**Background**

We build automation for switchgear plants. Our customers weld the steel tanks of medium-voltage switchgear by hand, and the long seams distort and leak. We want a two-station arc welding robot cell with work positioners, so that one station can be loaded while the other is welded. We expect to build 40 cells a year.

**Goals**

- Weld two tanks of 2 mm stainless sheet, supplied tacked: 780 x 660 x 395 mm (34 kg) and 1,755 x 660 x 485 mm (73 kg). Their sizes vary by ±2 mm.
- Reach every outer seam of a tank in one clamping.
- Carry 500 kg at each station, with its centre 150 mm off the turning axis. Turn it 180° either way from level, and make a half turn within 5 s.
- Carry a 6 kg tool, with its centre 100 mm ahead of the tool flange and 100 mm to one side.
- Repeat a taught point within ±0.1 mm.
- Hold work and tool at any angle, also after loss of air or power.

**Constraints**

- The cell, with everything moving, fits a bay of 5.0 x 4.5 m on a concrete floor. No single lift may exceed 1,000 kg.
- The tool flange follows ISO 9409-1-50-4-M6.
- The controller cabinet and the welding source are supplied separately. The cabinet feeds 220 V motors with 9.75 kW rated power in all. Air is at 5 to 6 bar.
- Welding takes 180 A, with 1.0 mm wire from 10 kg reels. This current may not pass through any bearing.
- Spatter and grinding dust are present all day.
- Parts for one cell, without cabinet and welding source, should cost no more than €40,000.
- The site supplies the fence and its interlocked doors.

The designer's answer:

**What the work asks of the machine**

1. **Turning load.** 500 kg at 150 mm gives 500 × 9.81 × 0.15 = 736 N m. The fixture's own imbalance adds up to about 215 N m (estimate), so each station needs about 950 N m.

2. **Tool load.** The tool's centre lies √(200² + 100²) = 224 mm from the wrist centre, with the flange 100 mm ahead of it. That is 6 × 9.81 × 0.224 = 13 N m, plus about 2 N m for the wrist itself.

**Two long tanks in one bay**

3. **One arm stands between two positioners,** about 1.3 m from each. A turntable carrying both positioners would sweep a circle of about 4.5 m, which leaves no room for the arm. A track under the arm would reach the whole long tank, but needs a ninth drive and more than 9.75 kW. I leave it out for cost and accept a shortfall on that tank.

4. **Pedestal and positioners stand separately on the floor.** A common base would make one lift of about 1.5 t. A positioner with its fixture is about 600 kg.

**Turning 500 kg without a heavy headstock**

5. **Each frame hangs between two columns.** Held at one end only, the load would put 4,900 N × 1.25 m = 6.1 kN m on the headstock bearing. A UCP210 pillow block at the far end removes most of that moment.

6. **The axis is 955 mm above the floor.** The side posts sweep a radius of 825 mm and pass the base rails with 27 mm to spare.

7. **The frame is 2,440 x 1,250 mm, of 80 x 6 mm S235 tube.** With 4,900 N at mid-length, each side tube sees 2,450 × 2,440 / 4 = 1.5 kN m, or about 37 MPa. Stiffness governs: it sags about 2 mm at full load and 0.3 mm under the 73 kg tank.

8. **Drive.** A 7.7 N m motor through 161:1 gives about 990 N m at 80% efficiency. At 50°/s a half turn takes 3.6 s. The motor's 12 N m brake holds 1,930 N m at the frame.

**An arm that reaches into the fixture**

9. **Links.** The shoulder is 150 mm out from the waist and 1,140 mm above the floor, 185 mm above the frames' axes. With links of 570 and 640 mm and a 200 mm elbow offset, the wrist centre reaches 150 + 570 + √(200² + 640²) = 1,390 mm from the waist.

10. **Drives, needed against rated.** The needs of J1 to J5 use estimated masses.
   - J1: works against no weight, as its axis is vertical. Its 980 N m peak accelerates about 50 kg m² at 20 rad/s², so a 1.2 kW motor is enough.
   - J2: about 400 N m against 620.
   - J3: about 130 N m against 240.
   - J4: 15 N m against 40.
   - J5: 15 N m against 19.
   - J6: 6 × 9.81 × 0.1 = 6 N m against 12.

   The reducers of J1 to J4 carry their links on their own main bearings. J5 adds a ball bearing between the wrist and the second tine, and J6 has a crossed roller bearing.

11. **The torch cable runs inside the forearm and wrist.** Outside, it would catch on posts and clamps. The 14 mm cable passes bores of 32, 30 and 28 mm. The J4 motor therefore sits beside its axis and drives a hollow tube by belt. The torch's rotary coupling keeps J6 from twisting the cable.

12. **J6 play.** Its last gear pair is set by an eccentric ring with 0.15 mm throw. Tooth play of 0.01 mm at 26.5 mm radius is 1.3 arcmin.

**Holding a tank upside down**

13. **Clamping goes in three steps.** Two 20 mm cylinders (157 N each) slide the tank onto its end stops. Two 40 mm cylinders push it against the side stops. Four lever clamps then press it on its rests with 80 N m / 46 mm = 1,740 N each. Clamping everything at once would fix the tank before it reached its stops.

14. **Holding force.** Upside down, 6,960 N of clamping stands against 4,900 N. On its side, two cylinders with rod locks hold 2 × (1,400 + 628) = 4,056 N, and friction adds 0.15 × 2 × 6,960 = 2,090 N.

15. **Size variation.** The guide bars stand back 4 mm, and the side cylinders keep 11 mm of stroke in reserve.

**Keeping 180 A out of the bearings**

16. **The current has one main way back:** brass rests, copper bar, work lead, tail shaft and a sprung brush. An 8 mm laminate disc separates the frame from the headstock, and a 5 mm pad separates the pillow block from its column. Laminate also isolates torch and feeder from the arm.

**Making 40 a year**

17. **Castings.** Arm base, turret and lower arm are sand-cast ductile iron. Elbow and forearm, which both J2 and J3 have to lift, are sand-cast A356. Forty sets don't pay for die-casting tools, and milling these hollow shapes from solid wastes most of the block. Sand casting asks for 2° draft, a flat parting and openings for the cores.

18. **Steelwork.** Pedestal, bases and frames are sawn tube and laser-cut plate, welded. Faces that carry drives or bearings are machined after welding.

19. **Small parts.** Wrist body and gear case are machined aluminium, located on each other by two dowels. The four plastic covers are printed in PA12, which saves four moulds.

20. **Bought parts.** Motors, reducers, bearings, belts, torch, feeder, cylinders and lever clamps are bought. J2 and both positioners share one 2.4 kW motor type.

**Cables and hoses**

- Two bundles, 24 and 11 mm, rise through a 47 mm bore in the waist, beside the leads for J1 and J2, and climb the outside of the lower arm, with free loops at shoulder and elbow.
- The forearm's harness unplugs at the J4 motor plate, so the J4 belt can be changed without cutting a lead.
- Two air tubes feed each frame. Their slack hangs beside the head column and limits the frame to ±180°.

**Assembly**

1. Weld, machine and paint pedestal, bases and frames.
2. Join turret, J1 reducer and arm base on the bench. Bolt them to the pedestal and fit the J1 motor.
3. Add the J2 drive, lower arm, elbow with J3, the J4 drive and the forearm.
4. Build the wrist on the bench, set the J6 mesh, slide the wrist between the tines and tension the belts.
5. Fit harnesses, covers, torch, feeder and spool.
6. Fit the headstock, hang the frame, then add bed, posts, clamps and tubes.
7. Anchor the cell and set each axis by its gauge holes.

**Service**

The belts lie under covers; for the J4 belt, the torch cable and two plugs are pulled as well. With the tail cover off, the return brush comes out with its holder, which two screws hold. Six guarded buttons each release one of the arm's brakes, from a battery pack. The arm must be slung before J2 or J3 is released.

**Check against the brief**

- Tank sizes, ±2 mm: met, with 2 mm left at the guides, 9 at the cylinders and 2 under the lever arms.
- All seams in one clamping: to be tested for the short tank, whose outer end is 1.43 m from the waist in plan. On both tanks, each of the four lever arms covers 20 mm of any seam along the upper long edges, and each of the two side cylinders' pads 30 mm along a lower one. They must then open in turn, for which each needs a valve of its own, as one valve now moves them all. **Missed for the long tank.** Its near end is 1.74 m from the waist in plan, so it is turned end for end and clamped twice. The end that is then welded lies 1.48 m from the waist, and reaching its seams is to be tested too. Question to the buyer: are two clampings acceptable, or is a track under the arm worth its ninth drive and a supply above 9.75 kW?
- 500 kg at 150 mm: not shown. 950 against 990 N m leaves 4%, on an estimate; the fixture's imbalance must be worked out, and balanced if above 254 N m. Work with its centre further out must be lighter in proportion.
- ±180°, half turn in 5 s: met, 3.6 s plus 1.4 s for the ramps. Even 1,000 kg at 825 mm radius needs only 420 N m for them, and the peak leaves 2,500 − 950 = 1,550.
- 6 kg tool: met on every axis; J5 is the tightest.
- ±0.1 mm: to be tested.
- Holding without power: met by brakes on all eight axes, with least to spare on J5: 0.32 × 81 = 26 N m against 15.
- Holding without air: met upside down by the self-locking cams. **Just missed on its side at 500 kg.** If the air trapped by the check valve also leaks away, 2 × 1,400 + 2,090 = 4,890 N remains against 4,900. This stays open until each lock holds 2,450 N; until then, the operating instructions must ask that for work above 2,800 / 9.81 = 285 kg, which the locks alone don't hold, the guide bars are slid up to it and tightened before the frame turns. Even with all 4,900 N on one bar, its two M10 screws need a preload of 4,900 / (2 × 0.15) = 16,300 N each, against about 50,000 for class 12.9; washers must be added over the slots.
- Bay: met, about 4.35 x 3.8 m with frames turning and the arm stretched out.
- Lift under 1,000 kg: about 600 kg, to be weighed.
- Tool flange: met for the 50 mm bolt circle, the dowel, the 31.5 mm recess and the rim's diameter. The rim is turned to the standard's 63 mm, as at the torch mount's 68 mm it would be 5 mm too wide for tools that centre on it. That leaves (63 − 50 − 6) / 2 = 3.5 mm of wall outside the M6 threads. **The rim's length is still open.** It is 10 − 6.5 = 3.5 mm, as a 73 mm collar with J6's gauge hole begins there, and must be checked against the standard. Until then, tools must centre in the recess.
- Motor power: met, 9.75 kW.
- Loading during welding: not shown. The arm reaches both stations, and one relay stops all drives; the cabinet needs a safe J1 limit and a door circuit per station.
- Wire and reel: met, 1.0 mm and 10 kg. 180 A: sockets, torch and brush are rated for 200 A or more; the heating of the bundled 25 mm² lead must be worked out.
- No current through bearings: one path off the frame by layout; insulation to be tested. **Open at the clamps:** their steel tips touch the tank, so pivots can carry a share; insulated tips must be added.
- Spatter and dust: belts covered, gear rooms sealed; to be tested.
- €40,000: not costed; the parts must be priced before release. Sand castings, welded tube, printed covers, the shared motor and the missing track serve it.

design.py (build123d, millimetres) builds the pieces and their assembly, and ends with product, the parts list, where each made piece names the folder of its shop programs. Its other words: bodies: what moves as one, the first standing still; joins: how the copies of a body hold; joints: a tree, each at 0 in the pose drawn; stops: copies that meet at the end of a range; couples: gears, screws, belts and cables; cables: drawn only; order: each copy with the way it comes from, and how far; show: about six seconds of the product at work; stands: false if it is held, hung or bolted down; mounted: what a wall, door or bench holds; carries: the load of its use; yearly: how many are made in a year; spec: the ratings, loads, sizes and flows of such a product; drives: what moves each axis; tools: tool points with their payload; tolerances: datums, sizes and fits that matter, by piece. Part 1 of 6:

FILE: design.py
"""Two-station arc welding cell: a six-axis hollow-wrist arm on a pedestal between two head-and-tail positioners."""

import math
from bisect import bisect
from collections import defaultdict, namedtuple
from contextlib import contextmanager
from functools import cache
from itertools import accumulate

from build123d import *


X, Y, Z = Vector(1, 0, 0), Vector(0, 1, 0), Vector(0, 0, 1)
DRAFT = 2  # degrees, on sand castings
LEAD_IN = 0.5
FIT = 0.03  # play of a spigot, taken off the shaft
PRESS = 0.02
RUBBER_GRIP = 0.4  # on the diameter of a bush or plug
GLUE = 0.03  # gap for retaining compound
SEAT_FIT = 0.008  # grip of a ball bearing's seats
SET_SCREW, SHORT_SET_SCREW = 5, 4  # lengths; the short one ends under the tooth roots of the smallest pulley
TOOLING = 7  # holes that hold a large piece down on the mill
ZERO_MARK = (3.5, 4.5)  # a reamed hole on each side of a joint: a gauge with two pins enters both at the joint's zero
O_RING, O_RING_GROOVE, O_RING_BEHIND = 2, (1.5, 2.8), 8  # cord; depth and width of its groove; its place behind a reducer's flange
STOP_PIN, STOP_PIN_GRIP, STOP_PIN_LEAD, STOP_PIN_SUNK, BUFFER, STOP_LUG = (20, 46), 0.04, 1.5, 24, (40, 24, 22), 22  # overrun stops of J1, J2 and J3
PITCH = {3: 0.5, 4: 0.7, 5: 0.8, 6: 1, 8: 1.25, 10: 1.5, 12: 1.75, 16: 2}
TAP_DRILL = {3: 2.5, 4: 3.3, 5: 4.2, 6: 5, 8: 6.8, 10: 8.5, 12: 10.2, 16: 14}
CLEAR = {3: 3.4, 4: 4.5, 5: 5.5, 6: 6.6, 8: 9, 10: 11, 12: 13.5, 16: 18}
HEAD = {3: (5.5, 2.5), 4: (7, 3), 5: (8.5, 4), 6: (10, 5), 8: (13, 6), 10: (16, 8), 12: (18, 10), 16: (24, 14)}  # ISO 4762: head, key

# ---- Axes: the arm's own frame has x forward, y to its left, z up
SHOULDER_OUT, SHOULDER_UP, LOWER_ARM, ELBOW_OFFSET, FOREARM, WRIST_TO_FLANGE = 150, 450, 570, 200, 640, 100
WAIST_POSE, LEAN_BACK, FOREARM_RISE = -8, 14, 17.5
WRIST_POSE = 90 + FOREARM_RISE
STATIONS = {"left": ((-1303, -57), 0, -51), "right": ((1315, -282), -6, 45)}  # place on the floor, turn on the floor, tilt of the frame

Servo = namedtuple("Servo", "frame length flange spigot pcd screw shaft reach")
SERVO_130 = Servo(130, 200, 14, 110, 145, 8, 22, 50)
SERVO_110 = Servo(110, 185, 13, 95, 130, 8, 19, 35)
SERVO_80 = Servo(80, 165, 9, 70, 90, 6, 19, 35)
SERVO_60 = Servo(60, 145, 7, 50, 70, 5, 14, 30)
SERVO_40 = Servo(40, 105, 6, 30, 46, 3, 8, 20)
Reducer = namedtuple("Reducer", "flange body length front seat pcd count screw output out_pcd out_count out_screw input")
RV_50C = Reducer(222, 182, 68, 22, 40, 204, 8, 10, 156, 124, 9, 10, 72)
RV_80N = Reducer(189, 160, 69, 20, 40, 174, 12, 8, 136, 108, 9, 10, 36)
RV_100N = Reducer(208, 179, 70, 20, 40, 194, 12, 8, 152, 122, 9, 10, 36)
RV_25N = Reducer(133, 112, 62, 18, 34, 123, 12, 5, 94, 72, 9, 8, 30)
WAVE_32 = Reducer(142, 116, 56, 22, 36, 132, 12, 5, 100, 80, 8, 6, 45)
WAVE_17 = Reducer(80, 64, 39, 14, 24, 72, 8, 4, 58, 50, 8, 4, 25)
PILOT = 3  # how far a reducer's output enters its link
KEYS = {8: (3, 1.2), 14: (5, 2), 19: (6, 2.5), 22: (6, 2.5), 35: (5, 1.2), 45: (6, 2.5)}  # shaft: width and height of its key

# ---- Pedestal
FLOOR_PLATE, FLOOR_T, PEDESTAL_TOP, PEDESTAL_TOP_T, PEDESTAL_H = 600, 15, 380, 20, 690
COLUMN, COLUMN_WALL = 200, 6
PEDESTAL_COLUMN_H = PEDESTAL_H - FLOOR_T - PEDESTAL_TOP_T
PEDESTAL_GUSSET = (130, 80, 12)  # foot, head, thickness
ANCHOR_SQUARE = 520  # anchor holes

# ---- Arm base
FOOT, FOOT_T, FOOT_BOLTS = 340, 20, 300
BASE_FLATS, BASE_CORNER, BASE_H, BASE_WALL, BASE_STOCK = 306, 56, 178, 10, 3
DECK_UNDER, DECK_TOP, J1_FACE = 128, 146, 150
BOX_BACK, BOX_W, BOX_H = -196, 210, 150  # connector box
PANEL_Z, PANEL, WINDOW = 76, (190, 124, 4), (156, 96)
PANEL_SCREWS = [(y, z) for y in (-85, 0, 85) for z in (-54, 54)]
SOCKETS = [(-31, -12), (31, -12)]  # motor power; encoders, brakes and signals
SOCKET_HOLE, SOCKET_SQUARE = 48, 44.5
WELD_SOCKET, WELD_SOCKET_THREAD, PANEL_EARTH = (0, 32), 20, (-68, -14)
RELEASE_BUTTONS, RELEASE_SOCKET, RELEASE_THREAD = [(x, 33) for x in (-62, -44, -26, 26, 44, 62)], (68, -14), (12, 0.75, 12)  # one button for each brake, and their supply; diameter, pitch, length
BOARD, BOARD_HOLES, BOARD_POST = (144, 60, 1.6), [(x, y) for x in (-67, 67) for y in (-25, 25)], 50
BOARD_RISE = 14  # above the panel's middle, so that the harness passes the window under it
BRAKE_XS, PLUG_ROW, PLUG_PITCH, PACK_PLUG = [-54 + 20 * k for k in range(6)], 24, 3.81, (-65.5, -14)  # the first pins of the board's plugs
CELL_AT, CELL_PEGS = (-12, 11), [(-2.75, -6), (-49.23, 6)]  # the cell holder's plus pin, and its two screw holes from there
CABLE_TUBE, CABLE_TUBE_BORE, CABLE_TUBE_PCD, CABLE_TUBE_FLANGE = 55, 47, 70, (84, 6)
STOP_R, J1_GAUGE = 124.5, (150, 135)  # the waist's stop; radius and angle of the gauge pin that sets its zero

# ---- Turret
TURRET_UNDER, TURRET_RING, TURRET_DRUM = 182, 385, 320
J1_SEAT = J1_FACE + RV_50C.seat
J1_MODULE, J1_WHEEL, J1_PINION, J1_MOTOR_AT, J1_MOTOR_FACE = 2, 78, 24, 200, 255
J1_CENTRES = J1_MODULE * (J1_WHEEL + J1_PINION) / 2
J1_GEAR_Z, J1_GEAR_W, J1_BACKLASH, GEAR_ROOM, GEAR_ROOM_TOP = 222, 16, 0.1, 168, 241
J1_SEAL, J1_PINION_HUB, GREASE_NIPPLE = (68, 8), (30, 10), (12, 68, 254)
J2_FACE, J2_MOTOR_FACE, J2_BARREL, J2_RIM = -68, 17, 210, -62
MOTOR_WALL = J2_MOTOR_FACE - J2_FACE - RV_80N.seat
J2_STOP_R, J2_STOP_FACE, J2_STOP_BOSS, J2_LUGS = 122, -66, 44, (-91, 151)  # the buffer meets a lug 2 degrees past each limit
TOWER = [(200, 44, 164, -84, 126, 2.6), (275, 44, 168, -74, 120, 2.6), (330, 45, 196, -64, 74, 3), (380, 47, 230, -60, 34, 3.5), (450, 50, 250, -58, 13, 4)]  # z, back, front, right, left, fullness
TOWER_ROOM = [(218, 58, 144, -66, 108, 2.6), (275, 58, 149, -60, 104, 2.6), (330, 59, 180, -50, 58, 3), (342, 60, 190, -48, 46, 3)]
SHELF_Z, SHELF_R, SHELF_PITCH = 223, 130, 36  # seats of the spool bracket and the harness bracket
SPOOL_AT, SPOOL_BACK, SPOOL_R, SPOOL_Z, SPOOL_CASE, SPOOL_W = 100, 30, 167, 378, 296, 118
SPOOL_SCREWS = [(u, v) for u in (-30, 30) for v in (-30, 30)]
HARNESS_AT, HARNESS_CLAMP_R, HARNESS_CLAMP_H = 270, 192, 58

# ---- Lower arm
J3_FACE = 8
LOWER_ROWS = [(15, -126, -73, 99, 4), (85, -134, -78, 80, 4), (160, -146, -90, 59, 3.5), (280, -150, -94, 52, 3.5), (400, -136, -80, 52, 3.5), (465, -106, -52, 56, 3.5), (515, -68, -10, 63, 3.5), (560, -41, 3, 68, 4)]  # z, outer, inner, half depth, fullness
LOWER_WALL, LOWER_HUB, UPPER_HUB = 8, (204, -130), (146, -44)
LOWER_RIB = [(110, -110, 64), (170, -119, 62), (280, -122, 56), (400, -108, 56), (450, -87, 57), (490, -59, 54)]  # along the front: z, y, how far its crest stands forward
LOWER_POCKET, UPPER_POCKET = (140, -92), (94, -14)
LOWER_WINDOWS, LOWER_WINDOW, CORE_PLUG_L = {170: -148, 405: -137}, 48, 14  # the core's prints: z, and the y of their plugs' faces
LOWER_CLAMP_AT, LOWER_CLAMP_BOSS, LOWER_EYE_TURN = (-61, -75, 501), 22, 20  # holds the black bundle on the arm's rear edge, out of the elbow's swing
GUARD_FACE, GUARD_Z, GUARD_LENGTH, GUARD_W, GUARD_H, GUARD_T, GUARD_PITCH = -147, 275, 130, 68, 42, 2, 100
GUARD_CLAMP_H, TWIN_CLAMP, TWIN_OFFSET = 39, (30, 60), 16  # the sleeves lie this far from a twin clamp's middle and from its top

# ---- Elbow
J3_BARREL, J3_RIM, J3_MOTOR_FACE = 148, 12, 88
J3_STOP_R, J3_STOP_FACE, J3_PEG_Y, J3_PEG_SUNK, J3_PEGS = 88, 4, -9, 20, (-191.5, 104.5)  # the buffer meets a pin 1.5 degrees past each limit
ELBOW_CLAMP_Y, EYE_OUT, EYE_L, EYE_TURN, BUNDLES = 66, 20, 20, -30, {1: 24, -1: 11}  # the harness's clamp behind the elbow; height, length and slant of a clamp's eye; the black and the grey bundle
ELBOW_CLAMP_THREAD = (8, 11)  # its drill stops short of the J3 reducer's bore
J4_BARREL, J4_BACK, J4_FRONT, J4_ROOM = 148, -45, 78, 116
J4_FACE = J4_FRONT + WAVE_32.seat
NECK = [(15, 16, 84, -68, 68, 4), (78, 13, 74, -54, 60, 3.5), (125, -14, 54, -42, 60, 3), (185, -36, 46, -38, 64, 3)]  # z, right, left, back, front, fullness
J4_CENTRES, J4_PLATE_T, J4_PLATE_PCD, J4_MOTOR_END, J4_COVER_H = 122, 12, 132, 46, 26
J4_TEETH, J4_BELT_X, J4_BELT_W = (24, 40), -68, 10
J4_TUBE, J4_TUBE_BORE, J4_BEARING = 45, 36, (45, 58, 7)
J4_TENSION, J4_NUT_BAR, J4_LINER = 2, (11, 5), (34, 214)  # the motor's travel each way; width and thickness of its two nut bars; diameter and length of the cables' liner
LINER_WALL = 1
J4_COVER_SCREWS = [(72, 45), (72, -45), (-61, 0), (157, 0)]
LINKS = {"power": ((-11, 46.5), 15), "encoder": ((10, 46.5), 12)}  # the connectors at which the forearm's harness comes off: place on the motor plate, thread
LINK_RIM, LINK_THREAD, LINK_MOUTH, LINK_NUT_H, LINK_TAIL_UP, LINK_BAY = 3, 21, 28, 3, 27, (52, 38, 25)  # the cover's bay: width, and how far it stays from each pulley's axis
J4_FLANGE, J4_FLANGE_PCD, J4_SKIRT, FOREARM_ROOT, FOREARM_FLANGE, FOREARM_FLANGE_T = 152, 126, (145, 33), 130, 142, 14
DOME_AT, DOME_R, DOME_TOP, DOME_SEAT, DOME_SCREWS, DOME_HOLE = (38, 166), 40, -74, -70, (41, 63), (40, 168)
DOME_NOSE, DOME_TIP, DOME_INLET, DOME_BUSH = [(62, 150, 23), (52, 206, 23)], -116, -88, (24, 12)  # the bush's hole passes the harness's sockets
FEEDER_X, FEEDER, FEEDER_SHELF, FEEDER_PITCH = -200, (120, 80, 96), 138, 70
FEEDER_SCREWS, FEEDER_TAB, FEEDER_INSULATOR, FEEDER_BUSH = (0, 22), 86, (100, 70, 3), (9, 16, 3)
FEEDER_BRACKET_W, FEEDER_RELIEF = 76, (-134, -12)  # bracket and tab are cut back to this corner, so that the black bundle passes between them and the lower arm

# ---- Forearm and wrist
FOREARM_NECK = [(138, 52, -52, 52, 2), (205, 45, -43, 51, 2.3), (275, 47, -35, 61, 3), (330, 60, -26, 73, 4), (380, 69, -18, 79, 5)]  # x, half width, under, top, fullness
FOREARM_ROOM = [(146, 40, -40, 40, 2), (205, 38, -36, 44, 2.3), (275, 40, -28, 54, 3), (335, 50, -18, 66, 4), (395, 60, -9, 75, 6), (474, 60, -5, 78, 6)]
FORK = [(375, 0, 22), (460, -262, -250), (FOREARM, 0, 54), (450, -110, 200), (379, 54, 24)]  # the circles that the tines' outline wraps
TINE_IN, TINE_OUT, FORK_ROOT, COVER_H, COVER_WALL, COVER_BOSS = 56, 72, 482, 25, 3, 72
COVER_SCREWS = [(365, 2), (367, 56), (505, 73), (578, 53), (578, -24)]
HUB_BORE, HUB_FLANGE, HUB_T, HUB_PCD = 82, 100, 4, 91
WRIST_MOTOR_Z, WRIST_CENTRES, WRIST_TEETH = 40, {1: 198, -1: 246}, {1: (34, 34), -1: (24, 40)}  # 1: bend, on the left; -1: twist, on the right
WRIST_BELT_Y, WRIST_BELT_W, MOTOR_PLATE, MOTOR_PLATE_PITCH, MOTOR_WINDOW = 85.5, 9, (44, 70, 4), 58, (52, 46)
FINGER_HOLE = 30  # under each cover, to the plugs of the other side's motor
EAR_IN, EAR_OUT, EAR_R, WRIST_FLOOR, WRIST_END = 19, 54, 45, 22, 46
J5_FACE, J5_BEARING = 62, (30, 42, 7)
LAY_Y, J6_WHEEL, J6_PINION, J6_GEAR_X, J6_GEAR_W, BEVEL_TEETH, BEVEL_BACK = -35, 53, 17, 64, 10, 20, 16
GEARBOX, GEARBOX_FACE, GEARBOX_PILOT, GEARBOX_PCD, GEARBOX_RATIO = (32, 32), 56, 20, 26, 11  # between the mitre gears and the J6 pinion
SMALL_BEARING, INPUT_BEARINGS, INPUT_SEAL, INPUT_SEAL_FLOOR = (8, 16, 5), (-55, -68), (15, 3), 3  # the seal keeps the mitre gears' grease off the belt
J6_BACKLASH, SHAFT_TIP, INPUT_FLAT, MITRE_SHIM = 0.005, 8.5, 12, 4  # the backlash is each gear's share, as the eccentric ring sets it
ECCENTRIC, ECCENTRIC_THROW, ECCENTRIC_COLLAR, SPANNER_HOLE = 100, 0.15, (106, 5), (2.6, 3)
J6_BEARING, J6_BEARING_PCDS, J6_BEARING_SINK, J6_SEAL = (35, 95, 15), (45, 83), 6.5, (42, 4)
J6_BORE, WRIST_BORE, WRIST_FLARE = 28, 30, 3  # the torch cable's way
J6_FACE, J6_RING, J6_RING_END, J6_RING_PCD = 90, 108, 84, 72
TOOL_FLANGE, TOOL_RIM, TOOL_PCD, TOOL_RECESS, TORCH_BORE = 73, 63, 50, 31.5, 24  # ISO 9409-1-50-4-M6
MOUNT, MOUNT_H, MOUNT_PCD, MOUNT_TURN, MOUNT_SINK, MOUNT_POCKET = 68, 20, 58, 15, 11, 13  # the pockets take washers, which spread the screws' load on the laminate
TORCH_BODY, TORCH_STRAIGHT, TORCH_BEND, TORCH_ANGLE, TORCH_NOZZLE = 195, 45, 250, 16, 65
TORCH_SWIVEL_L = 50  # the rotary coupling in which the torch cable ends

# ---- Positioner base: y runs along its axis, the headstock at +y
TUBE, TUBE_WALL, BASE_LENGTH, BASE_W, FOOT_LENGTH, FOOT_SHOULDER, FOOT_TIP, CAP_T = 80, 4, 3000, 760, 930, 382, 22, 3
FEET = [(k - 1.5) * (BASE_LENGTH - TUBE) / 3 for k in range(4)]
FOOT_ANCHOR_X = 250
DECK, DECK_T = 280, 6
COLUMN_Y, COLUMN_TOP, COLUMN_PLATE, COLUMN_PLATE_T = 1400, 848, (290, 280), 16
COLUMN_H = COLUMN_TOP - COLUMN_PLATE_T - 2 * TUBE
COLUMN_GUSSET = (165, 520, 10)
AXIS_Z = 955
AXIS_UP = AXIS_Z - COLUMN_TOP
E_FACE, DISC, DISC_T, DISC_PILOT, DISC_PCD, DISC_ANGLES = 1250, 260, 18, 60, 220, (50, 90, 130, 230, 270, 310)
HEAD_BLOCK, HEAD_SHOULDER, HEAD_BOLTS = (262, 218), 40, [(x, y) for x in (-118, 118) for y in (11.5, 33.5)]  # headstock
HEAD_DOWELS, GAUGE_ANGLE = [(x, 22.5) for x in (-90, 90)], 30  # with the frame level, a gauge pin passes the head block into the disc
INSULATOR_T, BEARING_PAD_T, FLANGE_HOLE = 8, 5, 15.5  # laminate keeps the welding current out of the reducer and the tail bearing; the headstock stands back by the first
FLANGE_BUSH, PILLOW_BUSH, WASHER_T = (12.3, 15.2, 11.5, 26, 3), (16.3, 19.6, 20, 34, 3), {6: 1.6, 12: 2.5, 16: 3}  # bore, diameter, length, collar and its thickness
TAIL_Y, TAIL_END, JOURNAL, PILLOW_H, PILLOW_W, PILLOW_PITCH = 1335, 1372, 50, 57, 60, 159  # UCP210
BRUSH, BRUSH_SPRING, HOLDER_Y, HOLDER_W, HOLDER_T, HOLDER_PITCH = (40, 34), (29, 2.5, 20, 28), 1380, 124, 55, 100  # welding return
HEAD_BOX, TAIL_BOX, BOX_T, HEAD_COVER_Y, TAIL_COVER_Y = (282, 224), (256, 206), 2, (1262, 1540), (1294, 1530)
LUG, LUG_Y, LEAD_HOLE_Y, LEAD_HOLE = (18, 30, 16), {HEAD_BOX: 1360, TAIL_BOX: 1460}, 1514, 22
AIR_UNIT_Y, REGULATOR_Z, VALVE_Z, AIR_UNIT_PITCH, INLET_Z = 1440, 760, 640, 50, 330

# ---- Frame and fixture: z is square to the bed, 0 on the axis
FRAME_L, FRAME_W, FRAME_WALL, FRAME_TOP, FRAME_FLANGE_T = 2440, 1250, 6, 25, 12
BED_T, SIDE_PLATE_IN, CENTRE_STRIP, END_PLATE, CROSS_STRIP = 12, 345, 130, 130, (860, 120, 16)
BED_TOP = FRAME_TOP + BED_T
GRID, GRID_ROWS, STRIP_HOLES, SLOT = 80, (405, 495), (180, 270), (450, 70, 16)
GRID_YS = [GRID * k for k in range(-14, 15)]
BED_BOLT_X, BED_BOLT_YS, END_BOLT_XS = (FRAME_W - TUBE) / 2, [165 * (k - 6.5) for k in range(14)], (-270, -90, 90, 270)
POST, POST_WALL, POST_FOOT, END_POST_TOP = 40, 3, (120, 56, 10), 728
SIDE_POST_TOP = 675  # a little short, to swing 27 clear of the rails
SIDE_POST_X, END_POST_X = sum(GRID_ROWS) / 2, sum(STRIP_HOLES) / 2
CLAMP_PITCH, CLAMP_PLATE_T, CLAMP_STROKE, CLAMP_PAD = 60, 10, 39, (40, 6)  # the cylinders that push the tank onto its stops
FEED_TUBE, FEED_TIE_X = 8, 150  # the two tubes from the valve are tied to the frame beside the head disc, and again under the manifold
CLAMP_RESERVE = 11  # the stroke that is left when the pad is on the tank
Pusher = namedtuple("Pusher", "bore side rod square screw length lock")
SIDE_PUSHER, END_PUSHER = Pusher(40, 52, 16, 40, 6, 130, 40), Pusher(20, 36, 10, 26, 5, 90, 0)
SIDE_PUSH_Z, PUSH_SPACER = 108, (20, 40)  # level with the stops that they push against, and with the tank's floor
CORNER_INSET = 35  # the end cylinders and end stops meet the end plates this far from wall and floor: there the sheet is stiff, and the seams stay free
LEVER_HEAD, LEVER_BARREL, LEVER_BOLTS = (52, 76, -60, 36), (72, 85), (-40, 10)  # lever clamp: width, depth, foot and top, measured from the tank's top
LEVER_PIVOT, LEVER_REACH, LEVER_SECTION, LEVER_SWING = (18, 60), 46, (20, 24), 90
TANK_W, TANK_Z, TANK_T, TANK_LAP = 660, 95, 2, 80
END_PUSH_X, END_PUSH_Z = TANK_W / 2 - CORNER_INSET, TANK_Z + CORNER_INSET
CLAMP_ASIDE = END_PUSH_X - END_POST_X
LOCATOR_ZS = (END_PUSH_Z - CLAMP_PITCH / 2, 240, 519)  # the lowest pair is the datum, and bears on the edge of the tank's floor; the others only steady the tacked plate
TANKS = {"left": (-520, 260, 490), "right": (-975, 780, 580)}  # near end, far end, top; the long tank is welded in two clampings, turned end for end, as its near end lies beyond the arm's reach
REST_X, RETURN_BAR, RETURN_STUD_Z = 310, (660, 40, 5), 68  # the rests stand under the tank's walls
STOP_BAR, RISER, STOP_GUIDE, GUIDE_GAP = (370, 30, 12), (120, 30, 65), (36, 45, 16, 10), 4  # guide: foot, height, lead-in, thickness; the bars beside the cylinders stand back by the gap
END_BAR, END_BAR_Y, END_STOP_Y, STOP_POST_TOP = (1060, 25), -1120, 400, 160
EDGE_BLOCK, EDGE_BLOCK_Y, EDGE_BLOCK_XS = (30, 25, 20), 1200, (-500, -375, 310, 375)
Layout = namedtuple("Layout", "strips rests side_posts end_posts stops guides pushers manifold")
FIXTURES = {"left": Layout((-640, -400, 160, 400), (-400, 160), (-240, 0), (-640,), (-320, 80), (-320, 80), (-160, -80), 560),
            "right": Layout((-1040, -480, 240, 1040), (-480, 240), (-640, 400), (-1040, 1040), (-720, -240, 320), (-720, -240, 320), (-320, 80), -80)}


# ---------------------------------------------------------------- features

UP, DOWN = (Align.CENTER, Align.CENTER, Align.MIN), (Align.CENTER, Align.CENTER, Align.MAX)


def on(at, out, turn=0):
    """A place on a face: z points out of it."""
    out = Vector(out)
    return Plane(Vector(at), x_dir=Y if abs(out.X) > 0.9 else X, z_dir=out).location * Rot(0, 0, turn)


def polar(r, angle):
    return r * math.cos(math.radians(angle)), r * math.sin(math.radians(angle))


def circle_of(face, count, pcd, start=0):
    return [face * Pos(*polar(pcd / 2, start + 360 * k / count)) for k in range(count)]


def square_of(face, side):
    return [face * Pos(u * side / 2, v * side / 2) for u in (-1, 1) for v in (-1, 1)]


def case_holes(face, unit):
    return circle_of(face, unit.count, unit.pcd, 180 / unit.count)


def output_holes(face, unit):
    return circle_of(face, unit.out_count, unit.out_pcd, 180 / unit.out_count if unit.out_count % 2 == 0 else 0)


def motor_holes(face, motor):
    return circle_of(face, 4, motor.pcd, 45)


def drill(places, d, depth):
    with Locations(*places):
        Cylinder(d / 2, depth, align=DOWN, mode=Mode.SUBTRACT)


def tap(places, m, depth, blind=True):
    """A metric coarse thread; a blind one is drilled three pitches deeper."""
    drill(places, m, depth)
    if blind:
        drill(places, TAP_DRILL[m], depth + 3 * PITCH[m])


def counterbore(places, m, sink, depth):
    drill(places, CLEAR[m], depth)
    drill(places, HEAD[m][0] + (1 if m < 6 else 2), sink)


def grease_way(place, depth):
    """A passage to a gear room, tapped for a nipple or a plug."""
    drill([place], 6, 10)
    drill([place], TAP_DRILL[6], depth)


def turned(points, place=Location(), mode=Mode.ADD):
    """Revolves (diameter, z) corners about the place's z."""
    section = Face(Wire.make_polygon([(d / 2, 0, z) for d, z in points]))
    revolve(section.moved(place), Axis(place.position, Plane(place).z_dir), mode=mode)


def seat(face, steps):
    """A stepped bore into a face: (diameter, depth, lead-in) from the mouth down."""
    points, level = [(0, 0)], 0
    for d, depth, lead in steps:
        points += ([(d + 2 * lead, -level), (d, -level - lead)] if lead else [(d, -level)]) + [(d, -depth)]
        level = depth
    turned(points + [(0, -level)], face, Mode.SUBTRACT)


def wrap(circles):
    """The face inside a band laid anticlockwise round circles (x, y, r); a negative r is a hollow."""
    runs = []
    for (ax, ay, ar), (bx, by, br) in zip(circles, circles[1:] + circles[:1]):
        heading = math.atan2(by - ay, bx - ax) - math.asin((br - ar) / math.hypot(bx - ax, by - ay))
        out = Vector(math.sin(heading), -math.cos(heading))
        runs.append((Vector(ax, ay) + out * ar, Vector(bx, by) + out * br))
    edges = []
    for (start, end), (following, _) in zip(runs, runs[1:] + runs[:1]):
        edges += [Edge.make_line(start, end), Edge.make_tangent_arc(end, end - start, following)]
    return Face(Wire(edges))


def grown(circles, by):
    return [(x, y, r + by) for x, y, r in circles]


def rounded(points, r):
    """A polygon with its corners rounded."""
    face = Face(Wire.make_polygon(points))
    return face.fillet_2d(r, face.vertices())


def symmetric(corners, corner, r):
    """An outline from its right half, with a radius at that one of its corners."""
    face, (x, y) = Face(Wire.make_polygon(corners + [(-x, y) for x, y in corners[::-1]])), corners[corner]
    return face.fillet_2d(r, [face.vertices().sort_by_distance((side * x, y, 0))[0] for side in (-1, 1)])


def rectangle(w, h, r, x=0, y=0):
    return rounded([(x - w / 2, y - h / 2), (x + w / 2, y - h / 2), (x + w / 2, y + h / 2), (x - w / 2, y + h / 2)], r)


def pad(face, place, height, mode=Mode.ADD, taper=0):
    """Extrudes a flat outline from a place, along its z."""
    upright = face if face.normal_at().Z * height > 0 else -face
    extrude(upright.moved(place), abs(height), taper=taper, mode=mode)


def folded(path, t, r):
    """The section of a sheet bent along a path; the sheet lies to the path's left, and r is the inner radius."""
    points = [Vector(p) for p in path]
    ways = [(b - a).normalized() for a, b in zip(points, points[1:])]
    lefts = [Z.cross(w) for w in ways]
    mitres = [lefts[0], *((a + b) / (1 + a.dot(b)) for a, b in zip(lefts, lefts[1:])), lefts[-1]]
    backs = [p + m * t for p, m in zip(points, mitres)]
    face = Face(Wire.make_polygon(points + backs[::-1]))
    for k, (a, b) in enumerate(zip(ways, ways[1:]), 1):
        outer, inner = (points[k], backs[k]) if a.cross(b).Z > 0 else (backs[k], points[k])
        for corner, radius in ((outer, r + t), (inner, r)):
            face = face.fillet_2d(radius, [face.vertices().sort_by_distance(corner)[0]])
    return face


def square_tube(side, wall, length, place=Location()):
    pad(rectangle(side, side, 2 * wall), place, length)
    pad(rectangle(side - 2 * wall, side - 2 * wall, wall), place, length, Mode.SUBTRACT)


def key(shaft, z0, z1, play=0.0, mode=Mode.ADD):
    """A parallel key on a shaft, toward +x, or with play its keyway."""
    w, h = KEYS[shaft]
    with Locations((0, 0, z0)):
        Box(shaft / 2 + h + 4 * play, w + play, z1 - z0, align=(Align.MIN, Align.CENTER, Align.MIN), mode=mode)


def flat(shaft, z0, z1, mode=Mode.SUBTRACT):
    """A flat 1 deep on a shaft, toward +x, or the same left standing in a bore."""
    with Locations((shaft / 2 - (1 if mode == Mode.SUBTRACT else 0.98), 0, z0)):
        Box(1.2, 2 * math.sqrt(shaft) + 0.2, z1 - z0, align=(Align.MIN, Align.CENTER, Align.MIN), mode=mode)


def gear(module, teeth, backlash):
    """A 20 degree involute outline, with a tooth on +x."""
    pitch, base = module * teeth / 2, module * teeth / 2 * math.cos(math.radians(20))
    involute = lambda r: math.tan(a := math.acos(min(base / r, 1))) - a
    half = lambda r: math.degrees((math.pi * module / 2 - backlash) / (2 * pitch) + involute(pitch) - involute(r))
    root, tip, step = pitch - 1.25 * module, pitch + module, 360 / teeth
    edges = []
    for k in range(teeth):
        rise, fall = ([polar(r, k * step + side * half(r)) for r in (root, pitch, tip)] for side in (-1, 1))
        edges += [Edge.make_three_point_arc(*rise), Edge.make_line(rise[2], fall[2]), Edge.make_three_point_arc(*fall[::-1]), Edge.make_line(fall[0], polar(root, (k + 1) * step - half(root)))]
    return Face(Wire(edges))


def section(x, y0, y1, z0, z1, n):
    """The outline across x of a cast link, widest at z = 0, the parting; n: 2 an ellipse, 6 nearly square."""
    y, half, edges = (y0 + y1) / 2, (y1 - y0) / 2, []
    for high in (z1, z0):
        lean = math.tan(math.radians(DRAFT)) * abs(high)
        turns = [k * math.pi / 400 for k in range(401)]
        rise = [abs(math.sin(t)) ** (2 / n) if 0 < k < 400 else 0 for k, t in enumerate(turns)]
        fine = [Vector(x, y + (half - lean * r) * math.copysign(abs(math.cos(t)) ** (2 / n), math.cos(t)), high * r) for t, r in zip(turns, rise)]
        run = [0, *accumulate((b - a).length for a, b in zip(fine, fine[1:]))]
        spots = [(bisect(run, s := run[-1] * k / 12) - 1, s) for k in range(1, 12)]
        points = [fine[0], *(fine[i] + (fine[i + 1] - fine[i]) * ((s - run[i]) / (run[i + 1] - run[i])) for i, s in spots), fine[-1]]
        ways = [Vector(0, -lean, way * high).normalized() * (run[-1] / 12) for way in (1, -1)]
        edges.append(Edge.make_spline(points, ways, parameters=list(range(13)), scale=False))
    return Wire(edges)


def flowing(rows, at=Plane.XY, count=14):
    """A smooth solid through rows (x, y0, y1, z0, z1, n), lofted at even steps on curves that never overshoot them."""
    steps = [b[0] - a[0] for a, b in zip(rows, rows[1:])]
    rates = [[(v - u) / h for u, v in zip(a, b)] for a, b, h in zip(rows, rows[1:], steps)]
    slopes = [rates[0], *([2 * p * q / (p + q) if p * q > 0 else 0 for p, q in zip(a, b)] for a, b in zip(rates, rates[1:])), rates[-1]]
    sections = []
    for i in range(count):
        s, k = i * sum(steps) / (count - 1), 0
        while k < len(steps) - 1 and s > steps[k]:
            s, k = s - steps[k], k + 1
        t, h = s / steps[k], steps[k]
        row = [(1 + 2 * t) * (1 - t) ** 2 * a + t * (1 - t) ** 2 * h * p + t * t * (3 - 2 * t) * b + t * t * (t - 1) * h * q for a, b, p, q in zip(rows[k], rows[k + 1], slopes[k], slopes[k + 1])]
        sections.append(section(*row).moved(at.location))
    return Solid.make_loft(sections)


def drafted(d, height):
    """A cast diameter at that height from the parting."""
    return d - 2 * abs(height) * math.tan(math.radians(DRAFT))


def radial(centre, angle, r):
    """A place on a rim about a y axis, so many degrees forward from its top."""
    return Pos(centre) * Rot(0, angle, 0) * Pos(0, 0, r)


def shell_cover(circles, height, edge, screws, m, bay=None):
    """A printed cover on z = 0: rounded rim, even wall, and a sunk boss at each screw; bay gives the outline of a recess in its rim."""
    with BuildPart() as outside:
        pad(wrap(circles), Location(), height)
        fillet(outside.edges().group_by(Axis.Z)[-1], edge)
        if bay:
            pad(bay(0), Location(), height, Mode.SUBTRACT)
    with BuildPart() as inside:
        pad(wrap(grown(circles, -COVER_WALL)), Location(), height - COVER_WALL)
        fillet(inside.edges().group_by(Axis.Z)[-1], edge - COVER_WALL)
        drill([Pos(*p, height) for p in screws], HEAD[m][0] + 6, height)
        if bay:
            pad(bay(COVER_WALL), Location(), height, Mode.SUBTRACT)
    with BuildPart() as cover:
        add(outside.part)
        add(inside.part, mode=Mode.SUBTRACT)
        counterbore([Pos(*p, height) for p in screws], m, height - 8, height)
    return cover.part


# ---------------------------------------------------------------- bought parts

@cache
def make_screw(m, length):
    head, socket = HEAD[m]
    with BuildPart() as screw:
        turned([(0, -length), (m - 0.9, -length), (m, 0.45 - length), (m, 0), (head, 0), (head, 0.9 * m), (0.9 * head, m), (0, m)])
        with BuildSketch(Plane.XY.offset(m)):
            RegularPolygon(socket / 2, 6, major_radius=False)
        extrude(amount=-0.55 * m, mode=Mode.SUBTRACT)
    return screw.part


@cache
def make_countersunk_screw():
    with BuildPart() as screw:
        turned([(0, -16), (6.4, -16), (8, -15.2), (8, -4.95), (17.9, 0), (0, 0)])
        with BuildSketch():
            RegularPolygon(2.5, 6, major_radius=False)
        extrude(amount=-3, mode=Mode.SUBTRACT)
    return screw.part


@cache
def make_nut(m, flats, height, collar=0):
    """With a collar, it has a nylon insert."""
    with BuildPart() as nut:
        with BuildSketch():
            RegularPolygon(flats / 2, 6, major_radius=False)
        extrude(amount=height)
        if collar:
            Cylinder(0.46 * flats, height + collar, align=UP)
        drill([Pos(0, 0, height + collar)], m, height + collar)
    return nut.part


@cache
def make_ring(bore, outside, length):
    with BuildPart() as ring:
        turned([(bore, 0), (outside, 0), (outside, length), (bore, length)])
    return ring.part


@cache
def make_pin(d, length):
    with BuildPart() as pin:
        turned([(0, 0), (d - 0.8, 0), (d, 0.4), (d, length - 0.4), (d - 0.8, length), (0, length)])
    return pin.part


@cache
def make_o_ring(bore):
    with BuildPart() as ring:
        Torus((bore + O_RING) / 2, O_RING / 2)
    return ring.part


@cache
def make_stop_buffer():
    length, width, height = BUFFER
    with BuildPart() as buffer:
        with BuildSketch():
            SlotOverall(length, width)
            Circle((STOP_PIN[0] + STOP_PIN_GRIP + GLUE) / 2, mode=Mode.SUBTRACT)
        extrude(amount=height)
    return buffer.part


@cache
def make_bearing_ring(size, outer):
    bore, outside, width = size
    parting = bore + 0.32 * (outside - bore)
    with BuildPart() as ring:
        if outer:
            turned([(parting + 0.1, 0.3), (outside - 2.4, 0.3), (outside - 2.4, 0), (outside, 0), (outside, width), (outside - 2.4, width), (outside - 2.4, width - 0.3), (parting + 0.1, width - 0.3)])
        else:
            turned([(bore, 0), (parting, 0), (parting, width), (bore, width)])
    return ring.part


def servo_zones(motor):
    """Where the stator and the brake end, behind the mounting face."""
    return -round(0.6 * motor.length), -round(0.82 * motor.length)


def servo_outline(motor):
    """The frame's square, with its corners relieved for the screws."""
    a, b = motor.frame / 2, motor.pcd / 2 / math.sqrt(2) - HEAD[motor.screw][0] / 2 - 1
    return Face(Wire.make_polygon([(a, -b), (a, b), (b, b), (b, a), (-b, a), (-b, b), (-a, b), (-a, -b), (-b, -b), (-b, -a), (b, -a), (b, -b)]))


def servo_sockets(motor):
    """The mouths of the power and brake socket and of the encoder's; the smallest motor has both on its tail."""
    if motor == SERVO_40:
        return [on((x, 0, -motor.length - 5), -Z) for x in (-7.5, 7.5)]
    stator_end, brake_end = servo_zones(motor)
    out = motor.frame / 6
    return on((0, motor.frame / 2 + out, stator_end + out), Y), on((0, 0.4 * motor.frame + out, (brake_end - motor.length) / 2 + 2), Y)


SMALL_SOCKETS, SMALL_PLUG_WALL, SMALL_PLUG_H, PLUG_TAIL = (10, 7), 1.5, 13, on((40, 0, 28), X)  # power and encoder differ in size, so that neither plug goes on the other's socket
LINK_TAIL = on((0, -11, LINK_TAIL_UP), -Y)


@cache
def make_wrist_motor_plug(socket):
    d, height = socket + 2 * SMALL_PLUG_WALL, SMALL_PLUG_H
    with BuildPart() as body:
        turned([(0, 0), (socket - PRESS, 0), (socket - PRESS, -4), (d, -4), (d, height - 1), (d - 2, height), (0, height)])
    return body.part


@cache
def make_link_socket(d):
    """Ends the arm's harness; its collar lies behind the J4 motor plate, on z = 0."""
    with BuildPart() as socket:
        turned([(0, -12), (d - 2, -12), (d - 2, -2), (d + LINK_RIM, -2), (d + LINK_RIM, 0), (d, 0), (d, LINK_THREAD), (d - 2, LINK_THREAD), (d - 2, LINK_MOUTH), (0, LINK_MOUTH)])
    return socket.part


@cache
def make_link_nut(d):
    return make_ring(d, d + LINK_RIM, LINK_NUT_H)


@cache
def make_link_plug(d):
    """Begins the forearm's harness; its leads leave toward -y."""
    body, top = d + LINK_RIM - 1, LINK_TAIL.position.Z + 7
    with BuildPart() as plug:
        turned([(0, 0), (d - 2 - PRESS, 0), (d - 2 - PRESS, -5), (body, -5), (body, top - 2), (body - 4, top), (0, top)])
        with Locations(LINK_TAIL):
            Cylinder(5.5, -LINK_TAIL.position.Y, align=DOWN)
    return plug.part


@cache
def make_motor_plug():
    """The angled power plug of a positioner's motor."""
    socket = SERVO_130.frame / 4 - PRESS
    with BuildPart() as body:
        turned([(0, 0), (socket, 0), (socket, -10), (38, -10), (38, 10), (30, 12), (30, 39), (24, 43), (0, 43)])
        with Locations(PLUG_TAIL):
            Cylinder(11, PLUG_TAIL.position.X, align=DOWN)
    return body.part


@cache
def make_servo_stator(motor):
    stator_end, _ = servo_zones(motor)
    gap = 0.56 * motor.frame + 1
    with BuildPart() as stator:
        pad(rectangle(motor.frame, motor.frame, motor.frame / 14), Location(), -motor.flange)
        pad(servo_outline(motor), Location(), stator_end)
        Cylinder((motor.spigot - FIT) / 2, 3, align=UP)
        if motor.frame > 40:
            with Locations(servo_sockets(motor)[0]):
                Cylinder(motor.frame / 8, motor.frame / 6, align=DOWN)
        drill(motor_holes(Location(), motor), CLEAR[motor.screw], motor.flange)
        drill([Pos(0, 0, 3)], motor.shaft + 0.06, motor.length)
        drill([Pos(0, 0, -motor.flange - 4)], gap, -stator_end - motor.flange - 10)
    return stator.part


@cache
def make_servo_rotor(motor):
    stator_end, brake_end = servo_zones(motor)
    front, back, d = -motor.flange - 4.1, stator_end + 6.1, 0.56 * motor.frame
    with BuildPart() as rotor:
        turned([(0, motor.reach), (motor.shaft - 1, motor.reach), (motor.shaft, motor.reach - 0.5), (motor.shaft, front), (d, front), (d, back), (motor.shaft, back), (motor.shaft, brake_end - 8), (0, brake_end - 8)])
        key(motor.shaft, 0.4 * motor.reach, motor.reach - 1)
    return rotor.part


@cache
def make_servo_brake(motor):
    stator_end, brake_end = servo_zones(motor)
    with BuildPart() as brake:
        pad(servo_outline(motor), Pos(0, 0, stator_end), brake_end - stator_end)
        chamfer(brake.edges().group_by(Axis.Z)[-1], 0.6)
        drill([Location()], motor.shaft + 1, motor.length)
    return brake.part


@cache
def make_servo_encoder(motor):
    _, brake_end = servo_zones(motor)
    with BuildPart() as encoder:
        with Locations((0, 0, brake_end)):
            Cylinder(0.4 * motor.frame, motor.length + brake_end, align=DOWN)
        fillet(encoder.edges().group_by(Axis.Z)[0], motor.frame / 14)
        if motor.frame > 40:
            with Locations(servo_sockets(motor)[1]):
                Cylinder(motor.frame / 12, motor.frame / 5, align=DOWN)
        else:
            for socket, d in zip(servo_sockets(motor), SMALL_SOCKETS):
                with Locations(socket):
                    Cylinder(d / 2, 6, align=DOWN)
        drill([Pos(0, 0, brake_end)], motor.shaft + 1, 9)
    return encoder.part


@cache
def make_reducer_case(unit):
    """The output face is z = 0; the main bearings hold the output by a collar."""
    bore, body, back = unit.output + 0.1, unit.body - FIT, -unit.length
    with BuildPart() as case:
        turned([(bore, -6), (body, -6), (body, -unit.front), (unit.flange, -unit.front), (unit.flange, -unit.seat), (body, -unit.seat), (body, back + 1), (body - 2, back),
                (unit.input + 0.2, back), (unit.input + 0.2, back + 2.5), (bore, back + 2.5), (bore, -unit.seat), (bore + 3, -unit.seat), (bore + 3, -unit.front), (bore, -unit.front)])
        drill(case_holes(Pos(0, 0, -unit.front), unit), CLEAR[unit.screw], unit.seat - unit.front)
        if unit not in (WAVE_17, WAVE_32):
            near, far = (-unit.seat - O_RING_BEHIND + side * O_RING_GROOVE[1] / 2 for side in (1, -1))
            turned([(groove_root(unit), near), (unit.body, near), (unit.body, far), (groove_root(unit), far)], mode=Mode.SUBTRACT)
    return case.part


def groove_root(unit):
    return unit.body - 2 * O_RING_GROOVE[0]


def output_thread(unit):
    return 2 * unit.out_screw + 2


@cache
def make_reducer_output(unit):
    d, bore, back = unit.output - FIT, unit.input + 0.1, 3 - unit.length
    with BuildPart() as output:
        turned([(bore, 0), (d - 1, 0), (d, -0.5), (d, -unit.front - 0.05), (d + 3, -unit.front - 0.05), (d + 3, 0.05 - unit.seat), (d, 0.05 - unit.seat), (d, back), (bore, back),
                (bore, -unit.seat), (bore + 4, -unit.seat), (bore + 4, -unit.front), (bore, -unit.front)])
        drill(output_holes(Location(), unit), unit.out_screw, output_thread(unit))
    return output.part


def input_sleeve(unit, bore, back):
    d = unit.input
    turned([(bore, -4), (d, -4), (d, -unit.front - 0.05), (d + 3, -unit.front - 0.05), (d + 3, 0.05 - unit.seat), (d, 0.05 - unit.seat), (d, back), (bore, back)])


@cache
def make_input_gear(unit, motor):
    back = -unit.length - 7
    with BuildPart() as sleeve:
        input_sleeve(unit, 0, back)
        drill([on((0, 0, back), -Z)], motor.shaft, motor.reach - 2)
        key(motor.shaft, back, back + motor.reach - 2, 0.03, Mode.SUBTRACT)
    return sleeve.part


@cache
def make_centre_gear():
    face = J1_FACE - J1_GEAR_Z
    with BuildPart() as wheel:
        pad(gear(J1_MODULE, J1_WHEEL, J1_BACKLASH), Pos(0, 0, face), -J1_GEAR_W)
        input_sleeve(RV_50C, 0, face)
        drill([Location()], CABLE_TUBE + 3, J1_GEAR_W - face)
    return wheel.part


@cache
def make_j4_wave_generator():
    back = -WAVE_32.length - 16
    with BuildPart() as generator:
        input_sleeve(WAVE_32, 0, back)
        key(WAVE_32.input, back, back + 12)
        drill([Location()], J4_TUBE_BORE, -back)
    return generator.part


@cache
def make_j5_wave_generator():
    end = WRIST_BELT_Y + 6 - J5_FACE
    with BuildPart() as generator:
        input_sleeve(WAVE_17, 0, -WAVE_17.length)
        with Locations((0, 0, -4)):
            Cylinder(4, end + 4, align=UP)
        key(8, end - 11, end - 1)
    return generator.part


def gearbox_holes(face):
    return [face * Pos(*polar(GEARBOX_PCD / 2, angle)) for angle in (60, 120, 240, 300)]


@cache
def make_gearbox_case():
    """Its mounting face is z = 0, with the output toward +z."""
    (d, length), pilot = GEARBOX, GEARBOX_PILOT - FIT
    with BuildPart() as case:
        turned([(10.1, 3), (pilot - 1, 3), (pilot, 2.5), (pilot, 0), (d, 0), (d, 1 - length), (d - 2, -length), (10.1, -length), (10.1, 4 - length), (20, 4 - length), (20, -8), (10.1, -8)])
        drill(gearbox_holes(Location()), 3, 8)
    return case.part


@cache
def make_gearbox_output():
    start = J6_GEAR_X - GEARBOX_FACE
    with BuildPart() as output:
        turned([(0, -17.9), (19.9, -17.9), (19.9, -8.1), (10, -8.1), (10, start), (0, start)])
        pad(gear(1, J6_PINION, J6_BACKLASH), Pos(0, 0, start), J6_GEAR_W)
    return output.part


@cache
def make_gearbox_input():
    back, tip, shoulder = 4.1 - GEARBOX[1], SHAFT_TIP - GEARBOX_FACE, BEVEL_BACK + MITRE_SHIM - GEARBOX_FACE
    with BuildPart() as shaft:
        turned([(0, tip), (7.2, tip), (8 + SEAT_FIT, tip + 0.4), (8 + SEAT_FIT, shoulder), (10, shoulder), (10, back), (19.9, back), (19.9, -18), (0, -18)])
        flat(8, tip, BEVEL_BACK - GEARBOX_FACE)
    return shaft.part


def inner_ring_holes(face):
    return circle_of(face, 8, J6_BEARING_PCDS[0], 22.5)


def outer_ring_holes(face):
    return circle_of(face, 6, J6_BEARING_PCDS[1], 30)


@cache
def make_j6_bearing_ring(outer):
    """Crossed rollers, between rings with mounting holes; the front face is z = 0."""
    bore, outside, width = J6_BEARING
    with BuildPart() as ring:
        if outer:
            turned([(62.1, 0), (outside, 0), (outside, -width), (62.1, -width), (62.1, 4 - width), (68.1, 4 - width), (68.1, -4), (62.1, -4)])
            counterbore(outer_ring_holes(Location()), 4, J6_BEARING_SINK, width)
        else:
            turned([(bore, 0), (62, 0), (62, -4.05), (68, -4.05), (68, 4.05 - width), (62, 4.05 - width), (62, -width), (bore, -width)])
            drill(inner_ring_holes(Location()), 4, 10)
    return ring.part


@cache
def make_j6_key():
    with BuildPart() as feather:
        with BuildSketch():
            SlotOverall(J6_GEAR_W, KEYS[J6_BEARING[0]][0])
        extrude(amount=J6_KEY_H)
    return feather.part


@cache
def make_feeder_bush():
    """Its collar lies under the bracket, on z = 0."""
    d, collar, t = FEEDER_BUSH
    with BuildPart() as bush:
        turned([(6.2, 0.5 - FEEDER_BRACKET_T), (d - 0.3, 0.5 - FEEDER_BRACKET_T), (d - 0.3, 0), (collar, 0), (collar, t), (6.2, t)])
    return bush.part


@cache
def make_insulating_bush(size):
    """Its collar lies on z = 0."""
    bore, d, length, collar, t = size
    with BuildPart() as bush:
        turned([(bore, -length), (d, -length), (d, 0), (collar, 0), (collar, t), (bore, t)])
    return bush.part


def pulley_r(pitch, teeth):
    """Over the teeth of an HTD pulley."""
    return pitch * teeth / (2 * math.pi) - {3: 0.38, 5: 0.57}[pitch]


def pulley_tap(pitch, teeth):
    """The mouth of the set screw's hole, between two teeth."""
    return on((pulley_r(pitch, teeth), 0, 0), X)


def pulley_grip(shaft, keyed):
    """The radius at which the set screw bears: on the key, or on the flat."""
    return shaft / 2 + (KEYS[shaft][1] if keyed else -1)


@cache
def make_pulley(pitch, teeth, belt, shaft, keyed):
    r, half = pulley_r(pitch, teeth), belt / 2 + 0.5
    with BuildPart() as pulley:
        with BuildSketch():
            Circle(r)
            with PolarLocations(r - 0.1 * pitch, teeth):
                Circle(0.3 * pitch, mode=Mode.SUBTRACT)
        extrude(amount=half, both=True)
        with Locations((0, 0, half + 0.5), (0, 0, -half - 0.5)):
            Cylinder(r + 2, 1)
        drill([Pos(0, 0, half + 1)], shaft + SEAT_FIT, 2 * half + 2)
        if keyed:
            key(shaft, -half - 1, half + 1, 0.03, Mode.SUBTRACT)
        else:
            flat(shaft, -half - 1, half + 1, Mode.ADD)
        drill([pulley_tap(pitch, teeth)], 4, r)
    return pulley.part


@cache
def make_belt(pitch, teeth, centres, width):
    """The motor's pulley is at the origin, the other on +x; the belt's own teeth are left out."""
    wheels = [(0, 0, pulley_r(pitch, teeth[0])), (centres, 0, pulley_r(pitch, teeth[1]))]
    with BuildPart() as belt:
        pad(wrap(grown(wheels, 0.4 * pitch)), Pos(0, 0, -width / 2), width)
        pad(wrap(wheels), Pos(0, 0, -width / 2), width, Mode.SUBTRACT)
    return belt.part


@cache
def make_mitre_gear():
    """Module 1; the cone's apex is the origin and the hub lies toward +z."""
    cone, s = BEVEL_TEETH / 2 * math.sqrt(2), math.sqrt(0.5)
    flank = [(-1.4, 0.92), (0, 0.68), (0.9, 0.32)]  # height over the pitch cone, half thickness
    corners = [Vector((cone + h) * s, w, (cone - h) * s) for h, w in flank + [(h, -w) for h, w in flank[::-1]]]
    tooth = Solid.make_loft([Wire.make_polygon([c * f for c in corners]) for f in (0.74, 1)], ruled=True)
    root_r, root_z = (cone - 1.25) * s, (cone + 1.25) * s
    with BuildPart() as mitre:
        turned([(8 - SEAT_FIT, 0.74 * root_z), (2 * 0.74 * root_r, 0.74 * root_z), (2 * root_r, root_z), (15, root_z + root_r - 7.5), (15, BEVEL_BACK), (8 - SEAT_FIT, BEVEL_BACK)])
        with PolarLocations(0, BEVEL_TEETH):
            add(tooth)
        flat(8, 9, BEVEL_BACK, Mode.ADD)
    return mitre.part


@cache
def make_grease_nipple():
    """DIN 71412 A, with a taper thread M6."""
    with BuildPart() as nipple:
        with BuildSketch():
            RegularPolygon(3.5, 6, major_radius=False)
        extrude(amount=3)
        turned([(2, -7), (6, -7), (6, 3), (4.8, 4), (4.8, 6), (6.5, 7.5), (6.5, 8.5), (4, 10), (2, 10)])
    return nipple.part


@cache
def make_cable_bush():
    d, bore = LEAD_HOLE + RUBBER_GRIP, LEAD_HOLE - 5
    with BuildPart() as bush:
        turned([(bore, -COLUMN_PLATE_T), (d, -COLUMN_PLATE_T), (d, 0), (LEAD_HOLE + 5, 0), (LEAD_HOLE + 5, 2), (bore, 2)])
    return bush.part

@cache
def make_socket():
    """A round flanged socket, shell size 32."""
    with BuildPart() as socket:
        pad(rectangle(57, 57, 4), Location(), 3)
        turned([(0, -13), (47, -13), (47, 3), (50.8, 3), (50.8, 24), (45, 24), (45, 10), (0, 10)])
        drill(square_of(Pos(0, 0, 3), SOCKET_SQUARE), CLEAR[4], 3)
    return socket.part


@cache
def make_welding_socket():
    """For a twist-lock plug of 13 with a gas bore; a nut behind the panel holds it."""
    with BuildPart() as socket:
        turned([(0, -14), (WELD_SOCKET_THREAD, -14), (WELD_SOCKET_THREAD, 0), (28, 0), (28, 22), (13, 22), (13, -4), (0, -4)])
    return socket.part


@cache
def make_release_housing():
    """The body of a brake's button, whose rim guards the cap, or of the supply's socket; a nut behind the panel holds it."""
    d, _, length = RELEASE_THREAD
    with BuildPart() as housing:
        turned([(0, -length - 4), (d - 2, -length - 4), (d - 2, -length), (d, -length), (d, 0), (15, 0), (15, 4), (14, 5), (10, 5), (10, -3), (0, -3)])
    return housing.part


@cache
def make_release_cap():
    with BuildPart() as cap:
        turned([(0, -3), (4, -3), (4, -1), (9.9, -1), (9.9, 3), (8.9, 3.5), (0, 3.5)])
    return cap.part


@cache
def make_board_post():
    with BuildPart() as post:
        with BuildSketch():
            RegularPolygon(2.75, 6, major_radius=False)
            Circle(1.5, mode=Mode.SUBTRACT)
        extrude(amount=BOARD_POST)
    return post.part


@cache
def make_harness_clamp(height):
    """A twin clamp block with rubber inserts for the two sleeves, which run along x."""
    length, width = TWIN_CLAMP
    with BuildPart() as clamp:
        pad(rectangle(length, width, 3), Location(), height)
        for side, d in BUNDLES.items():
            drill([on((length / 2, TWIN_OFFSET * side, height - TWIN_OFFSET), X)], d, length)
        drill([Pos(0, 0, height)], CLEAR[6], height)
    return clamp.part


@cache
def make_stud_clamp():
    """A lined clamp for the black bundle, which runs along x, on a hexagon stud."""
    bore, eye = BUNDLES[1], on((-EYE_L / 2, 0, EYE_OUT), X)
    with BuildPart() as clamp:
        with BuildSketch():
            RegularPolygon(6.5, 6, major_radius=False)
        extrude(amount=EYE_OUT - bore / 2 - 1)
        Cylinder(4, 10, align=DOWN)
        turned([(bore + 3, 0), (bore + 8, 0), (bore + 8, EYE_L), (bore + 3, EYE_L), (bore, EYE_L - 3), (bore, 3)], eye)
    return clamp.part


@cache
def make_core_plug():
    d = LOWER_WINDOW + RUBBER_GRIP
    with BuildPart() as plug:
        turned([(0, 0), (d - 2, 0), (d, -1), (d, -CORE_PLUG_L), (d - 6, -CORE_PLUG_L), (d - 6, -3), (0, -3)])
    return plug.part


SPOOL_HUB, SPOOL_OUTLET, COUPLING_L = Pos(0, 0, SPOOL_W - 8), on((0, SPOOL_CASE / 2 + 18, 62), Y), 52
SPOOL_RIBS = [Rot(0, 0, 90 + 20 * k) * on((SPOOL_CASE / 2 - 1, 0, 51), X) for k in range(1, 18)]


@cache
def make_spool_case():
    """Its back is z = 0; the wire leaves toward +y."""
    d, w = SPOOL_CASE, SPOOL_W - 24
    with BuildPart() as case:
        turned([(0, 0), (d - 16, 0), (d, 8), (d, w), (d - 6, w), (d - 6, 10), (d - 18, 4), (110, 4), (110, 14), (51, 14), (51, w + 16), (0, w + 16)])
        with Locations((0, d / 2 + 4, 52)):
            Box(70, 14, 70)
        pad(rectangle(82, 82, 8), on((0, d / 2 + 11, 52), Y), 7)
        with Locations(*SPOOL_RIBS):
            Box(5, 78, 3, align=UP)
        drill([SPOOL_OUTLET], 12, 24)
        drill([on((u, v, 0), -Z) for u, v in SPOOL_SCREWS], 6, 12)
        drill([SPOOL_HUB], 16, 22)
    return case.part


@cache
def make_conduit_coupling():
    """The wire's conduit plugs into it."""
    with BuildPart() as coupling:
        with BuildSketch():
            RegularPolygon(8.5, 6, major_radius=False)
        extrude(amount=10)
        turned([(0, -12), (12, -12), (12, 22), (19, 24), (19, COUPLING_L - 6), (13, COUPLING_L), (0, COUPLING_L)])
        drill([Pos(0, 0, COUPLING_L)], 7.2, COUPLING_L + 12)
    return coupling.part


@cache
def make_spool_lid():
    """Screws into the hub, and keeps the reel on."""
    d, w = SPOOL_CASE, SPOOL_W
    with BuildPart() as lid:
        turned([(d - 6, w - 24), (d, w - 24), (d, w - 10), (d - 6, w - 4), (d - 20, w - 2), (190, w - 2), (186, w), (0, w), (0, w - 26), (16, w - 26), (16, w - 8), (70, w - 8), (70, w - 5), (d - 16, w - 5), (d - 6, w - 11)])
        for ring, foot in ((250, w - 2), (110, w)):
            turned([(ring - 6, foot), (ring + 6, foot), (ring + 3, foot + 2), (ring - 3, foot + 2)])
    return lid.part


RETURN_LEAD = 12


def tie_eye(bore):
    return Pos(0, 0, bore / 2 + 3)


@cache
def make_cable_tie(bore):
    """On its adhesive mount; the lead runs along x."""
    with BuildPart() as tie:
        pad(rectangle(19, 19, 2), Location(), 2.5)
        turned([(bore, 0), (bore + 3, 0), (bore + 3, 5), (bore, 5)], tie_eye(bore) * on((-2.5, 0, 0), X))
    return tie.part


@cache
def make_wire_reel():
    with BuildPart() as reel:
        turned([(51, 14), (270, 14), (270, 18), (245, 18), (245, 106), (270, 106), (270, 110), (51, 110)])
    return reel.part


@cache
def make_wire_feeder():
    """A four-roll feeder on z = 0; the wire runs along x, on the axis of J4."""
    length, width, height = FEEDER
    line = ELBOW_OFFSET - FEEDER_SHELF
    with BuildPart() as feeder:
        pad(rectangle(length, width, 8), Location(), height)
        with Locations(*[on((x, width / 2, line + z), Y) for x in (-22, 22) for z in (-16, 16)]):
            Cylinder(15, 12, align=UP)
        with Locations(on((-length / 2, 0, line), -X), on((length / 2, 0, line), X)):
            Cylinder(11, 18, align=UP)
        with Locations(*[(x, 20, height) for x in (-40, 40)]):
            Cylinder(8, 22, align=UP)
        drill([on((x, 0, 0), -Z) for x in (-FEEDER_PITCH / 2, FEEDER_PITCH / 2)], 6, 14)
    return feeder.part


@cache
def make_torch_body():
    """Collision sensor and torch body; the flange is z = 0."""
    with BuildPart() as torch:
        turned([(TORCH_BORE, 0), (MOUNT, 0), (MOUNT, 8), (46, 8), (46, 70), (50, 74), (50, 100), (42, 106), (42, 122), (34, 130), (32, TORCH_BODY - 26), (TORCH_BORE, TORCH_BODY - 26)])
        drill(circle_of(Pos(0, 0, 8), 4, MOUNT_PCD, MOUNT_TURN), CLEAR[4], 8)
    return torch.part


@cache
def make_torch_swivel():
    """Passes current, gas, wire and the collision switch's cores, so that J6 doesn't twist the torch cable."""
    with BuildPart() as swivel:
        turned([(4, 0), (TORCH_BORE, 0), (TORCH_BORE, 14 - TORCH_SWIVEL_L), (18, 14 - TORCH_SWIVEL_L), (18, -TORCH_SWIVEL_L), (4, -TORCH_SWIVEL_L)], Pos(0, 0, TORCH_BODY - 26))
    return swivel.part


@cache
def make_torch_nut():
    with BuildPart() as nut:
        turned([(16, 0), (36, 0), (36, 16), (24, 26), (16, 26)], Pos(0, 0, TORCH_BODY - 26))
    return nut.part


def torch_point(along):
    """A place on the straight nozzle, so far past the swan neck's bend."""
    return Pos(TORCH_BEND, 0, TORCH_BODY + TORCH_STRAIGHT) * Rot(0, TORCH_ANGLE, 0) * Pos(-TORCH_BEND, 0, along)
